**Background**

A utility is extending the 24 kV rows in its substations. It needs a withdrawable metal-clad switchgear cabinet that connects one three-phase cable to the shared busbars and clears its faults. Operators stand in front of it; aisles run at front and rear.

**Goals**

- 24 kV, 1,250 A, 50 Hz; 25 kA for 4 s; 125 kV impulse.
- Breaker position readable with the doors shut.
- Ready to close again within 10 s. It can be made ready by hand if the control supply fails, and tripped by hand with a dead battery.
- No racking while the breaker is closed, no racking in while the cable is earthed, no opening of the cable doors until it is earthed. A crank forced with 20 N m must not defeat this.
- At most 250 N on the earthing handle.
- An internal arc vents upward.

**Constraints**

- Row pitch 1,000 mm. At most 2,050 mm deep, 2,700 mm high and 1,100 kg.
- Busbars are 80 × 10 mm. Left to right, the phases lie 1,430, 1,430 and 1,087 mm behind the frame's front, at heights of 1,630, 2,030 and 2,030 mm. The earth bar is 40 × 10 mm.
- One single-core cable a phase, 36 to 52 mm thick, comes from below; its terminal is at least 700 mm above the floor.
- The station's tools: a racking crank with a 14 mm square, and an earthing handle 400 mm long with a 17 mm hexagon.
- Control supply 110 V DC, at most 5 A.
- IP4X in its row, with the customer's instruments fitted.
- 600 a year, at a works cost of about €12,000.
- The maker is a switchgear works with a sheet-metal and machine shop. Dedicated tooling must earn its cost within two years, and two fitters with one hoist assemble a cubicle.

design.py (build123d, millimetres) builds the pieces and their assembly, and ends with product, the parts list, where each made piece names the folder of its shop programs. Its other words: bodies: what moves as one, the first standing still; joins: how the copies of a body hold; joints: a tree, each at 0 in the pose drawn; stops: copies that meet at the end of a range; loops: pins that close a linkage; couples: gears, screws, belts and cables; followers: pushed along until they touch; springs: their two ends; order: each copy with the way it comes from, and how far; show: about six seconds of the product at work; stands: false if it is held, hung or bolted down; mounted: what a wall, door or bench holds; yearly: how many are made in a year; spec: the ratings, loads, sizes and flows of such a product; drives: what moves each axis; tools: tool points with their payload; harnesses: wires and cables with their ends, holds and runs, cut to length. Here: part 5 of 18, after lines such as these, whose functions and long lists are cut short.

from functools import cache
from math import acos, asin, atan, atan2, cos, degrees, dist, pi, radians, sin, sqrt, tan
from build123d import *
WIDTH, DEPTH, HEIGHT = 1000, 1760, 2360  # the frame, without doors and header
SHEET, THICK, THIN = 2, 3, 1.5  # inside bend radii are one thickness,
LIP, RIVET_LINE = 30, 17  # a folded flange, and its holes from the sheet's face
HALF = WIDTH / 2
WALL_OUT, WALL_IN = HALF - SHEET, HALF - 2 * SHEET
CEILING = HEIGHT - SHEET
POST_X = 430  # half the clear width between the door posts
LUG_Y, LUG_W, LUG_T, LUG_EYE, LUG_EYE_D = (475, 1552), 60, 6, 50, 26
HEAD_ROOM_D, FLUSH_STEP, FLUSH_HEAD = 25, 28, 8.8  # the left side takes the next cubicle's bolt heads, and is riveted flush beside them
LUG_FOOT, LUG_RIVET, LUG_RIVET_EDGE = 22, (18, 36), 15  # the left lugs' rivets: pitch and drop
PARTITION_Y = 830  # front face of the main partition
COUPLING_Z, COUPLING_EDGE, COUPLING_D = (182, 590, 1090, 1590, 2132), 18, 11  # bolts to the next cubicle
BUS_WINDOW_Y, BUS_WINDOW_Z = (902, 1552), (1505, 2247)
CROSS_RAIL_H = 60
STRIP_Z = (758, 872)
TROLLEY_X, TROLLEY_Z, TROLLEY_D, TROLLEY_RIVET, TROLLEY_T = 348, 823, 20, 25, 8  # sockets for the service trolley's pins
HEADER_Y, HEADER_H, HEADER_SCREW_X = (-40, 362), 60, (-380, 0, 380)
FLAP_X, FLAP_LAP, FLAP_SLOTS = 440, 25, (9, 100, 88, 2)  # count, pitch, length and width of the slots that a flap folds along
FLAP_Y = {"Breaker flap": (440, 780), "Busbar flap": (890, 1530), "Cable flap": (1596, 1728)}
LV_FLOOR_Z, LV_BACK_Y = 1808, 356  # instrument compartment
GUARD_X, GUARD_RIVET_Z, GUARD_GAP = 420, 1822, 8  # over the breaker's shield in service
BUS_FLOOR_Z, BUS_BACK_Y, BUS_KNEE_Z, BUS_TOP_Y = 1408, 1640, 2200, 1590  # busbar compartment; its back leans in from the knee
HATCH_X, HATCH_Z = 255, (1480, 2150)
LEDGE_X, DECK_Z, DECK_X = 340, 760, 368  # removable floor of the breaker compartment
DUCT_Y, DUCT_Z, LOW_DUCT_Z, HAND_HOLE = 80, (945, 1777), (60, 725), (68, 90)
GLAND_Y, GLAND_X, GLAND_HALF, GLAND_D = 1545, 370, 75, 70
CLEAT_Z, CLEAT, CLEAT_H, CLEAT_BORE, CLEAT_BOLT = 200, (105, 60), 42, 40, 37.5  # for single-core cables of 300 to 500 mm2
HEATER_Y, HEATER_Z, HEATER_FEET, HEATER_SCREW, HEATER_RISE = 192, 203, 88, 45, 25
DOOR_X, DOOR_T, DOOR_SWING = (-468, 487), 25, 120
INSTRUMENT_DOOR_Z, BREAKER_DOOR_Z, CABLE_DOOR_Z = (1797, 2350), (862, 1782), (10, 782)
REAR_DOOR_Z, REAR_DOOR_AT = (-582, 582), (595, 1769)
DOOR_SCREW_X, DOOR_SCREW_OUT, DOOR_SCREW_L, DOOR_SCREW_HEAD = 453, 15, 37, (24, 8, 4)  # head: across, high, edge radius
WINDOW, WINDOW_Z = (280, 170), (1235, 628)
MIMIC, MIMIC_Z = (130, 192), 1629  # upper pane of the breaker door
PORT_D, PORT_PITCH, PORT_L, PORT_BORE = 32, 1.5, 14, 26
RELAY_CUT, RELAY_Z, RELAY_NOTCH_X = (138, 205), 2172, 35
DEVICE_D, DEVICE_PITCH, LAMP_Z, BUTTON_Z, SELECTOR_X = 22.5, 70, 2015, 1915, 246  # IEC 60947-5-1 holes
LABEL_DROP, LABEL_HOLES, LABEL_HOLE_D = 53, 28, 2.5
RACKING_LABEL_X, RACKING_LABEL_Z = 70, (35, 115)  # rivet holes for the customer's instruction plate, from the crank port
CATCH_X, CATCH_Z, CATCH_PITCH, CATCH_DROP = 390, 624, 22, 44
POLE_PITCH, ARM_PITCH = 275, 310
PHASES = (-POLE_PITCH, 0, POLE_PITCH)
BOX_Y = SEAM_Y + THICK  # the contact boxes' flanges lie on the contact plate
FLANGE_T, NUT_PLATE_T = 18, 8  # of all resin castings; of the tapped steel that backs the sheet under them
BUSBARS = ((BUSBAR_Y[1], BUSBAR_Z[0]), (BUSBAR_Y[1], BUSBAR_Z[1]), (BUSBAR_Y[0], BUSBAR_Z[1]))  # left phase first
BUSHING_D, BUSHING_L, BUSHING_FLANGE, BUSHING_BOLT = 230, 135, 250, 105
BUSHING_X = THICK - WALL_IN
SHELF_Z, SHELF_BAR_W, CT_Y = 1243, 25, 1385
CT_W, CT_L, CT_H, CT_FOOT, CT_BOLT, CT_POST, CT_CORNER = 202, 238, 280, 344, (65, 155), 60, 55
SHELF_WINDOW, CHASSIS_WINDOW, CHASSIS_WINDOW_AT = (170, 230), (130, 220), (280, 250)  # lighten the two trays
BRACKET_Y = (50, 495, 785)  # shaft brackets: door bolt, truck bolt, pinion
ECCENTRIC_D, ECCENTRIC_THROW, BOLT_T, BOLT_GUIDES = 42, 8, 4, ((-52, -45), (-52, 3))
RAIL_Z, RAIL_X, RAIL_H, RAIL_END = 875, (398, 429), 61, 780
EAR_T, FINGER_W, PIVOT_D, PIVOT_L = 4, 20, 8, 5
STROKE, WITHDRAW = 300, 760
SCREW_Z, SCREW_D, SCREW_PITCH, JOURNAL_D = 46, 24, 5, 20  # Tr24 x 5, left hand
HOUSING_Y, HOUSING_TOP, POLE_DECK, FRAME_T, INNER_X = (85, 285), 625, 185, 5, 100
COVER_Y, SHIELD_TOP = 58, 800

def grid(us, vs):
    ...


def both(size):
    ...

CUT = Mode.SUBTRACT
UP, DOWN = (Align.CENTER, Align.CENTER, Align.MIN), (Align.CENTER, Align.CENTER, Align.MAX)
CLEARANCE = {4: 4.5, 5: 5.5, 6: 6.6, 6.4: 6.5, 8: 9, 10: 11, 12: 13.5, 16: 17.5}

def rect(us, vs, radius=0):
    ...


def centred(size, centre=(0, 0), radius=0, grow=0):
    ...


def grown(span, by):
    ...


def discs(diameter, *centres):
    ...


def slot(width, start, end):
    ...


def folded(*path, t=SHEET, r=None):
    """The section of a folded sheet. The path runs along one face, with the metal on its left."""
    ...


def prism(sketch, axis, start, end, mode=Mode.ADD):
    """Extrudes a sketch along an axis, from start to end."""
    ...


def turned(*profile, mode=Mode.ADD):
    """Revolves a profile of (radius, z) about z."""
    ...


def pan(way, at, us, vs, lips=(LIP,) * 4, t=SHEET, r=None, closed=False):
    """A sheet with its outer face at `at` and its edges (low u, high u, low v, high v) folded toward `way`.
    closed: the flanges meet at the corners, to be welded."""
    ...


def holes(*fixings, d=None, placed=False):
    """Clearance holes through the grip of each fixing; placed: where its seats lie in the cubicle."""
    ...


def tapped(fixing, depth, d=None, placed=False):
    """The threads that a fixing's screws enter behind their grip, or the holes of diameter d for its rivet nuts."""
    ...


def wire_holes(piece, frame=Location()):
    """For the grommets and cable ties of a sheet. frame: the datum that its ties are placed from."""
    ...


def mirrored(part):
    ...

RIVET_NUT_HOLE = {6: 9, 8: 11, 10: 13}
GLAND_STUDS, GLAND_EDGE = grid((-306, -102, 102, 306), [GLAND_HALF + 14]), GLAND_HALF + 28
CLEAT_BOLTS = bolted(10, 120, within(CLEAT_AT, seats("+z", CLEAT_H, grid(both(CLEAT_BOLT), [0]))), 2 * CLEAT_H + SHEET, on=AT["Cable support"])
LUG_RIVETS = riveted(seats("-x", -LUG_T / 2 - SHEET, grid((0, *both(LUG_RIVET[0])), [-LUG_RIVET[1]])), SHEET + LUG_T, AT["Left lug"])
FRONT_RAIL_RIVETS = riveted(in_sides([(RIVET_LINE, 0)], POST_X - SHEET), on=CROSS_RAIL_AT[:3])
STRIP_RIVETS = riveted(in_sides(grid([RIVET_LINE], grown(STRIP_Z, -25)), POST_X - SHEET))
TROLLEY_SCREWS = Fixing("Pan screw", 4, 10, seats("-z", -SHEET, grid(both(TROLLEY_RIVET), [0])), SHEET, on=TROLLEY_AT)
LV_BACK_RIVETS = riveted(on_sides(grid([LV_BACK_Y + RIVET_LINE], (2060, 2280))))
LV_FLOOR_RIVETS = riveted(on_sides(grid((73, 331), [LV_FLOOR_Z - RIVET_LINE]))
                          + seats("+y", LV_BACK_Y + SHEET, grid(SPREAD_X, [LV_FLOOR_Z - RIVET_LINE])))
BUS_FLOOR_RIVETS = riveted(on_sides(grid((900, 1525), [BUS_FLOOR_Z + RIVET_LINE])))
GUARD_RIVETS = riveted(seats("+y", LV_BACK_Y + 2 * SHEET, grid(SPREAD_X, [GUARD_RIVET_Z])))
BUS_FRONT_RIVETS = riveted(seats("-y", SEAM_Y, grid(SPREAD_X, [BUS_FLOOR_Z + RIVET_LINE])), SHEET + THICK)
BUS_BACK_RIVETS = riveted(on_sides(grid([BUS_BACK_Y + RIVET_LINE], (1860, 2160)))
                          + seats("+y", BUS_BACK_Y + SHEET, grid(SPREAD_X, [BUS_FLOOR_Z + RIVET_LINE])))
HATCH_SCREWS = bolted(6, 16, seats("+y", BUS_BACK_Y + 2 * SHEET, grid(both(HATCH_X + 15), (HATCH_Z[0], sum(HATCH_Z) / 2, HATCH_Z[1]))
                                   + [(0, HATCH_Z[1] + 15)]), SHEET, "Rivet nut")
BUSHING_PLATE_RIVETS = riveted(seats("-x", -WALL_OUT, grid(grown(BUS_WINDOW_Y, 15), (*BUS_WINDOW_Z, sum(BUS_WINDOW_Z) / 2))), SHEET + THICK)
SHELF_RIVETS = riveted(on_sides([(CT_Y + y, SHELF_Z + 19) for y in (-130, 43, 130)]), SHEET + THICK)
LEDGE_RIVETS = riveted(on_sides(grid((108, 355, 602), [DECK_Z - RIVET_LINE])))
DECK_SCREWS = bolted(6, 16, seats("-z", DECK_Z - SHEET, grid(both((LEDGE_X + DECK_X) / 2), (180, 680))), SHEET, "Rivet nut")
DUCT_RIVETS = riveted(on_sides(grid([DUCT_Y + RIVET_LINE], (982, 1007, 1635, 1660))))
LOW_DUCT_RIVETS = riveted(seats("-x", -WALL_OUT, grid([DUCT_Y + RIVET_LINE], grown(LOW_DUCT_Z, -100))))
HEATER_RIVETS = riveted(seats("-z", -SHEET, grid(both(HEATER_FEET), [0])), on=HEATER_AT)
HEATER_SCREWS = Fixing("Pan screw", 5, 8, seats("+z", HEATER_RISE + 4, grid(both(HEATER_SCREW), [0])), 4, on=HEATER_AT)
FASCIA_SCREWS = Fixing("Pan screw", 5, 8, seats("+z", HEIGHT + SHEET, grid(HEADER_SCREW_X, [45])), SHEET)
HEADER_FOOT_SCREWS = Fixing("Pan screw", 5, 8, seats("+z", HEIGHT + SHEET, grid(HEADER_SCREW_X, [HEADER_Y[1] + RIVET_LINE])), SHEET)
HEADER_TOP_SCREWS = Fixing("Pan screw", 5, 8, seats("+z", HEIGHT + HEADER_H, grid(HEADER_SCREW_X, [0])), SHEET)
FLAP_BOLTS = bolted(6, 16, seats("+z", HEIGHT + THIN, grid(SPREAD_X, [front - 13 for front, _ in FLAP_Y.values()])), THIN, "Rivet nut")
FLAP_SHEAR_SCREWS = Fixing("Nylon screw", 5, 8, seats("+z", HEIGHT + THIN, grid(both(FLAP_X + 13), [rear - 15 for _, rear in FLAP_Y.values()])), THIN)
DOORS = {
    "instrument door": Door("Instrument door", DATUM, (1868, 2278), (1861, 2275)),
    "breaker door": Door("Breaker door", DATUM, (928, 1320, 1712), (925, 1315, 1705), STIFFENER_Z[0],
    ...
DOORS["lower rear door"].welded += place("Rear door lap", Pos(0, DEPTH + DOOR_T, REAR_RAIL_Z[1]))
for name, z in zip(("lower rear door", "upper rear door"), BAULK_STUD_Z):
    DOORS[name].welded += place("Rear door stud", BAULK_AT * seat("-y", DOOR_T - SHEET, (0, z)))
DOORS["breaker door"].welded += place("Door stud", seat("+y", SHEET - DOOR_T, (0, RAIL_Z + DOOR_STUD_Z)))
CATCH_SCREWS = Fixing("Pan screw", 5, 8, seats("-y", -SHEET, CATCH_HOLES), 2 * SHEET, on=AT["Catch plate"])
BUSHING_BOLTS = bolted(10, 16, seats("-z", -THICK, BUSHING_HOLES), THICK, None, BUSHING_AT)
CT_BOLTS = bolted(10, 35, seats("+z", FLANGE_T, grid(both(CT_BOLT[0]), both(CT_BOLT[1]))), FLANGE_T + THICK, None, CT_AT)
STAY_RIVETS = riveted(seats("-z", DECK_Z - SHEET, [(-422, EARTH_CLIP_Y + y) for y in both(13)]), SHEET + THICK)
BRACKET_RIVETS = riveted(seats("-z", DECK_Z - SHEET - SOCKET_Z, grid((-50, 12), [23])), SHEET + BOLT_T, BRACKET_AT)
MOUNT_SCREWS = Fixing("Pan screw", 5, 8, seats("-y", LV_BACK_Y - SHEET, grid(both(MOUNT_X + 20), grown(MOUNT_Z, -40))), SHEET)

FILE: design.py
def make_instrument_back():
    with BuildPart() as back:
        pan("+y", LV_BACK_Y, both(WALL_IN), (LV_FLOOR_Z - LIP, CEILING), (LIP, LIP, 0, 0))
        holes(LV_BACK_RIVETS, LV_FLOOR_RIVETS, GUARD_RIVETS)
        tapped(MOUNT_SCREWS, SHEET)
    return back.part


def make_top_guard():
    """With the truck in service it closes the gap over the breaker's shield; the compartment vents behind it."""
    face, edge = LV_BACK_Y + SHEET, (HOUSING_Y[1] + STROKE - 5, RAIL_Z + SHIELD_TOP + GUARD_GAP)
    with BuildPart() as guard:
        prism(folded((face, GUARD_RIVET_Z + LIP - RIVET_LINE), (face, GUARD_RIVET_Z - RIVET_LINE), edge), "x", *both(GUARD_X))
        holes(GUARD_RIVETS)
    return guard.part


def make_busbar_floor():
    with BuildPart() as floor:
        pan("+z", BUS_FLOOR_Z, both(WALL_IN), (BOX_Y, BUS_BACK_Y))
        holes(BUS_FLOOR_RIVETS, BUS_FRONT_RIVETS, BUS_BACK_RIVETS)
    return floor.part


def make_busbar_back():
    """Behind it the cable compartment vents to its roof flap."""
    with BuildPart() as back:
        pan("+y", BUS_BACK_Y, both(WALL_IN), (BUS_FLOOR_Z, BUS_KNEE_Z - 15), (LIP, LIP, 0, 0))
        prism(folded((BUS_TOP_Y, CEILING - 1), (BUS_BACK_Y, BUS_KNEE_Z), (BUS_BACK_Y, BUS_KNEE_Z - 15)), "x", *both(WALL_IN - 2 * SHEET))
        prism(folded((BUS_TOP_Y, CEILING - 1), (BUS_BACK_Y, BUS_KNEE_Z), (BUS_BACK_Y, BUS_KNEE_Z - 12)), "x", *both(WALL_IN - 0.5))
        prism(rect(both(HATCH_X), HATCH_Z, 10), "y", BUS_BACK_Y, BUS_BACK_Y + SHEET, CUT)
        holes(BUS_BACK_RIVETS)
        tapped(HATCH_SCREWS, SHEET, RIVET_NUT_HOLE[6])
    return back.part


def make_busbar_cover():
    with BuildPart() as cover:
        prism(rect(both(HATCH_X + LIP), grown(HATCH_Z, LIP), 5), "y", BUS_BACK_Y + SHEET, BUS_BACK_Y + 2 * SHEET)
        holes(HATCH_SCREWS)
    return cover.part

def make_bushing_plate():
    with BuildPart() as plate:
        prism(rect(grown(BUS_WINDOW_Y, LIP), grown(BUS_WINDOW_Z, LIP), 5), "x", -WALL_IN, BUSHING_X)
        prism(discs(BUSHING_D + 2, *BUSBARS), "x", -WALL_IN, BUSHING_X, CUT)
        holes(BUSHING_PLATE_RIVETS, BUSHING_BOLTS, placed=True)
    return plate.part


def make_transformer_shelf():
    with BuildPart() as shelf:
        pan("+z", SHELF_Z, both(WALL_IN), grown((CT_Y, CT_Y), CT_FOOT / 2 + 10), (40,) * 4, THICK)
        holes(SHELF_RIVETS, CT_BOLTS, placed=True)
        for x in PHASES:
            prism(centred(SHELF_WINDOW, (x, CT_Y), 30), "z", SHELF_Z, SHELF_Z + THICK, CUT)
        wire_holes("Transformer shelf")
    return shelf.part


def make_shelf_bar():
    """Lies on the shelf, and takes one row of the transformers' bolts."""
    with BuildPart() as bar:
        Box(2 * (POLE_PITCH + CT_BOLT[0] + 15), SHELF_BAR_W, NUT_PLATE_T, align=UP)
        prism(discs(10, *[(x + bolt, 0) for x, bolt in grid(PHASES, both(CT_BOLT[0]))]), "z", 0, NUT_PLATE_T, CUT)
    return bar.part


def make_cross_rail():
    with BuildPart() as rail:
        pan("+y", 0, both(POST_X), both(CROSS_RAIL_H / 2))
        holes(FRONT_RAIL_RIVETS)
    return rail.part


def make_strip():
    """The recessed member under the breaker door, to which the service trolley docks."""
    with BuildPart() as strip:
        pan("+y", 0, both(POST_X), STRIP_Z)
        prism(discs(TROLLEY_D, *grid(both(TROLLEY_X), [TROLLEY_Z])), "y", 0, SHEET, CUT)
        holes(STRIP_RIVETS, TROLLEY_SCREWS, placed=True)
    return strip.part


def make_trolley_socket():
    with BuildPart() as socket:
        prism(centred((2 * TROLLEY_RIVET + 20, 40), radius=5), "z", 0, TROLLEY_T)
        prism(discs(TROLLEY_D), "z", 0, TROLLEY_T, CUT)
        tapped(TROLLEY_SCREWS, TROLLEY_T)
    return socket.part


@cache
def ledge():
    with BuildPart() as angle:
        prism(folded((WALL_IN, DECK_Z - LIP), (WALL_IN, DECK_Z), (LEDGE_X, DECK_Z)), "y", LIP + 1, RAIL_END)
        prism(rect((LEDGE_X, WALL_IN - 10), (RAIL_END, PARTITION_Y - THICK)), "z", DECK_Z - SHEET, DECK_Z)  # past the partition's flange
        holes(LEDGE_RIVETS)
        holes(DECK_SCREWS)
    return angle.part


def door_bolt_slot():
    return centred((22, BOLT_T + 2), (CATCH_X, BRACKET_Y[0] - PIVOT_L / 2))


def make_right_ledge():
    with BuildPart() as angle:
        add(ledge())
        prism(door_bolt_slot(), "z", DECK_Z - SHEET, DECK_Z, CUT)
        holes(BRACKET_RIVETS, placed=True)
    return angle.part


def make_left_ledge():
    with BuildPart() as angle:
        add(mirrored(ledge()))
        holes(STAY_RIVETS)
        wire_holes("Left ledge")
    return angle.part


def make_deck():
    """Its screws undo only from the cable space."""
    with BuildPart() as deck:
        pan("+z", DECK_Z, both(DECK_X), (LIP + 2, PARTITION_Y - 2), (0, 0, 20, 20))
        tapped(DECK_SCREWS, SHEET, RIVET_NUT_HOLE[6])
    return deck.part


def duct_section():
    return folded((POST_X + SHEET, LIP + 1), (POST_X + SHEET, DUCT_Y), (WALL_IN, DUCT_Y), (WALL_IN, DUCT_Y + LIP))


def hand_holes(side):
    """Fingers and a spanner reach the bolts to the next cubicle through these."""
    for z in COUPLING_Z:
        prism(rect((0, HAND_HOLE[0]), grown((z, z), HAND_HOLE[1] / 2), 10), "x", side * POST_X, side * (POST_X + 3 * SHEET), CUT)


@cache
def make_right_duct():
    with BuildPart() as duct:
        prism(duct_section(), "z", *DUCT_Z)
        holes(DUCT_RIVETS)
        hand_holes(1)
    return duct.part


def make_left_duct():
    with BuildPart() as duct:
        add(mirrored(make_right_duct()))
        wire_holes("Left duct")
    return duct.part


def make_lower_duct():
    with BuildPart() as duct:
        prism(duct_section().mirror(Plane.YZ), "z", *LOW_DUCT_Z)
        holes(LOW_DUCT_RIVETS)
        hand_holes(-1)
    return duct.part


def make_header_fascia():
    front, top = HEADER_Y[0], HEIGHT + HEADER_H
    with BuildPart() as fascia:
        prism(folded((12, top), (front, top), (front, HEIGHT), (58, HEIGHT)), "x", *both(HALF))
        holes(FASCIA_SCREWS, HEADER_TOP_SCREWS)
    return fascia.part


def make_header_cover():
    """Open at both ends, so that the control buses run on along the row."""
    back, under = HEADER_Y[1] - SHEET, HEIGHT + HEADER_H - 2 * SHEET
    with BuildPart() as cover:
        prism(folded((-15, under), (back, under), (back, HEIGHT), (HEADER_Y[1] + LIP, HEIGHT)), "x", *both(HALF))
        holes(HEADER_FOOT_SCREWS)
        tapped(HEADER_TOP_SCREWS, SHEET)
    return cover.part


def flap(opening):
    with BuildPart() as lid:
        prism(rect(both(FLAP_X + FLAP_LAP), grown(opening, FLAP_LAP), 5), "z", HEIGHT, HEIGHT + THIN)
        holes(FLAP_BOLTS, FLAP_SHEAR_SCREWS)
        count, pitch, length, width = FLAP_SLOTS
        for k in range(count):  # over the roof, between the bolts and the opening
            prism(centred((length, width), (pitch * (k - (count - 1) / 2), opening[0] - 4)), "z", HEIGHT, HEIGHT + THIN, CUT)
    return lid.part


def make_breaker_flap():
    return flap(FLAP_Y["Breaker flap"])


def make_busbar_flap():
    return flap(FLAP_Y["Busbar flap"])


def make_cable_flap():
    return flap(FLAP_Y["Cable flap"])


def lifting_eye(foot, hole):
    prism(rect(both(LUG_W / 2), (-foot, LUG_EYE)), "x", *both(LUG_T / 2))
    prism(discs(LUG_W, (0, LUG_EYE)), "x", *both(LUG_T / 2))
    prism(discs(LUG_EYE_D, (0, LUG_EYE)), "x", *both(LUG_T / 2), CUT)
    prism(discs(hole), "x", *both(LUG_T / 2), CUT)


def make_lug():
    with BuildPart() as lug:
        lifting_eye(LUG_FOOT, CLEARANCE[10])
    return lug.part


def make_left_lug():
    """Riveted to the wall under the roof's flange."""
    with BuildPart() as lug:
        lifting_eye(LUG_RIVET[1] + LUG_RIVET_EDGE, HEAD_ROOM_D)
        holes(LUG_RIVETS)
    return lug.part


def make_gland_plate():
    """One half of the split, non-magnetic plate."""
    with BuildPart() as plate:
        prism(rect(both(GLAND_X + 20), (0, GLAND_EDGE)), "z", 0, THICK)
        prism(discs(GLAND_D, *grid(PHASES, [0])), "z", 0, THICK, CUT)
        prism(discs(CLEARANCE[6], *GLAND_STUDS), "z", 0, THICK, CUT)
    return plate.part


def make_cable_cone():
    """Its tip is cut back on site to suit the cable."""
    neck, rim, height = GLAND_D / 2, GLAND_D / 2 + 6, 60
    with BuildPart() as cone:
        turned((neck - 3, -1.5), (rim, -1.5), (rim, 0), (neck, 0), (neck, THICK), (rim, THICK), (rim, 6), (neck, 6), (12, height),
               (0, height), (0, height - 3), (10, height - 3), (neck - 3, 5))
    return cone.part


def make_cable_support():
    """A channel on the front gland plate's studs; its cleats take the cables' weight off the pads."""
    half, top = POLE_PITCH + CLEAT[0] / 2, CLEAT_Z + CLEAT[1] / 2 + 10
    with BuildPart() as support:
        prism(folded((CLEAT_H + 25, top), (CLEAT_H, top), (CLEAT_H, THICK), (GLAND_EDGE, THICK)), "x", *both(half))
        for x in both(POLE_PITCH / 2):  # hand holes
            prism(centred((170, 110), (x, CLEAT_Z / 2), 20), "y", CLEAT_H, CLEAT_H + SHEET, CUT)
        prism(discs(CLEARANCE[6], *GLAND_STUDS), "z", THICK, THICK + SHEET, CUT)
        holes(CLEAT_BOLTS)
    return support.part


def make_cleat_half():
    with BuildPart() as cleat:
        prism(centred(CLEAT, radius=14), "z", 0, CLEAT_H)
        prism(discs(CLEAT_BORE + 12, (0, -8)), "y", *both(CLEAT[1]), CUT)
        for at in grid(both(12), both(13)):
            prism(centred((20, 22), at, 3), "z", CLEAT_BORE / 2 + 4, CLEAT_H, CUT)
        prism(discs(CLEARANCE[10], *grid(both(CLEAT_BOLT), [0])), "z", 0, CLEAT_H, CUT)
    return cleat.part


def make_heater_bracket():
    foot, crown, under = HEATER_FEET + 14, HEATER_FEET - 20, HEATER_RISE - SHEET
    with BuildPart() as bracket:
        prism(folded((-foot, 0), (-crown, 0), (-crown, under), (crown, under), (crown, 0), (foot, 0)), "y", -25, 25)
        holes(HEATER_RIVETS)
        tapped(HEATER_SCREWS, SHEET)
    return bracket.part


def make_heater():
    with BuildPart() as heater:
        Box(2 * HEATER_SCREW + 16, 120, 4, align=UP)
        with GridLocations(12, 0, 6, 1):
            Box(4, 120, 22, align=UP)
        prism(discs(CLEARANCE[5], *grid(both(HEATER_SCREW), [0])), "z", 0, 4, CUT)
    return heater.part


# ================================================================ doors: folded, welded at the corners, powder coated
def door_leaf(door, heights):
    pan("+y", -DOOR_T, DOOR_X, heights, (DOOR_T,) * 4, closed=True)
    door_cut(discs(8.3, *grid([DOOR_SCREW_X], door.screw_z)))
    holes(door.wing_screws)


def door_cut(sketch):
    prism(sketch, "y", -DOOR_T, SHEET - DOOR_T, CUT)


def make_instrument_door():
    """Punched for a relay, lamps, buttons, two switches and their labels, which the customer fits."""
    lamps = [(DEVICE_PITCH * k, LAMP_Z) for k in (2, 3, 4)]
    buttons = [(DEVICE_PITCH * k, BUTTON_Z) for k in (0, 1, 2)]
    link, selector = (0, LAMP_Z), (SELECTOR_X, BUTTON_Z)
    with BuildPart() as door:
        door_leaf(DOORS["instrument door"], INSTRUMENT_DOOR_Z)
        door_cut(centred(RELAY_CUT, (0, RELAY_Z)))
        for x in both(RELAY_NOTCH_X):
            door_cut(slot(6, *[(x, RELAY_Z + z) for z in both(RELAY_CUT[1] / 2 + 2)]))
        door_cut(discs(DEVICE_D, *lamps, *buttons))
        door_cut(discs(11, selector, *[(0, LAMP_Z + z) for z in both(17)]))
        door_cut(discs(4.5, link, *[(SELECTOR_X + x, BUTTON_Z) for x in both(17)]))
        door_cut(discs(LABEL_HOLE_D, *[(x + step, z - LABEL_DROP) for x, z in (*lamps, *buttons, link, selector) for step in both(LABEL_HOLES)]))
    return door.part


def make_breaker_door():
    with BuildPart() as door:
        door_leaf(DOORS["breaker door"], BREAKER_DOOR_Z)
        door_cut(centred(WINDOW, (0, WINDOW_Z[0]), 10))
        door_cut(centred(MIMIC, (0, MIMIC_Z), 2))
        door_cut(discs(PORT_D + 0.5, (0, RAIL_Z + SCREW_Z)))
        door_cut(discs(LABEL_HOLE_D, *grid(both(RACKING_LABEL_X), [RAIL_Z + SCREW_Z + z for z in RACKING_LABEL_Z])))
    return door.part


def make_cable_door():
    with BuildPart() as door:
        door_leaf(DOORS["cable door"], CABLE_DOOR_Z)
        door_cut(centred(WINDOW, (0, WINDOW_Z[1]), 10))
        holes(CATCH_SCREWS, placed=True)
    return door.part


@cache
def make_upper_rear_door():
    with BuildPart() as door:
        door_leaf(DOORS["upper rear door"], REAR_DOOR_Z)
    return door.part
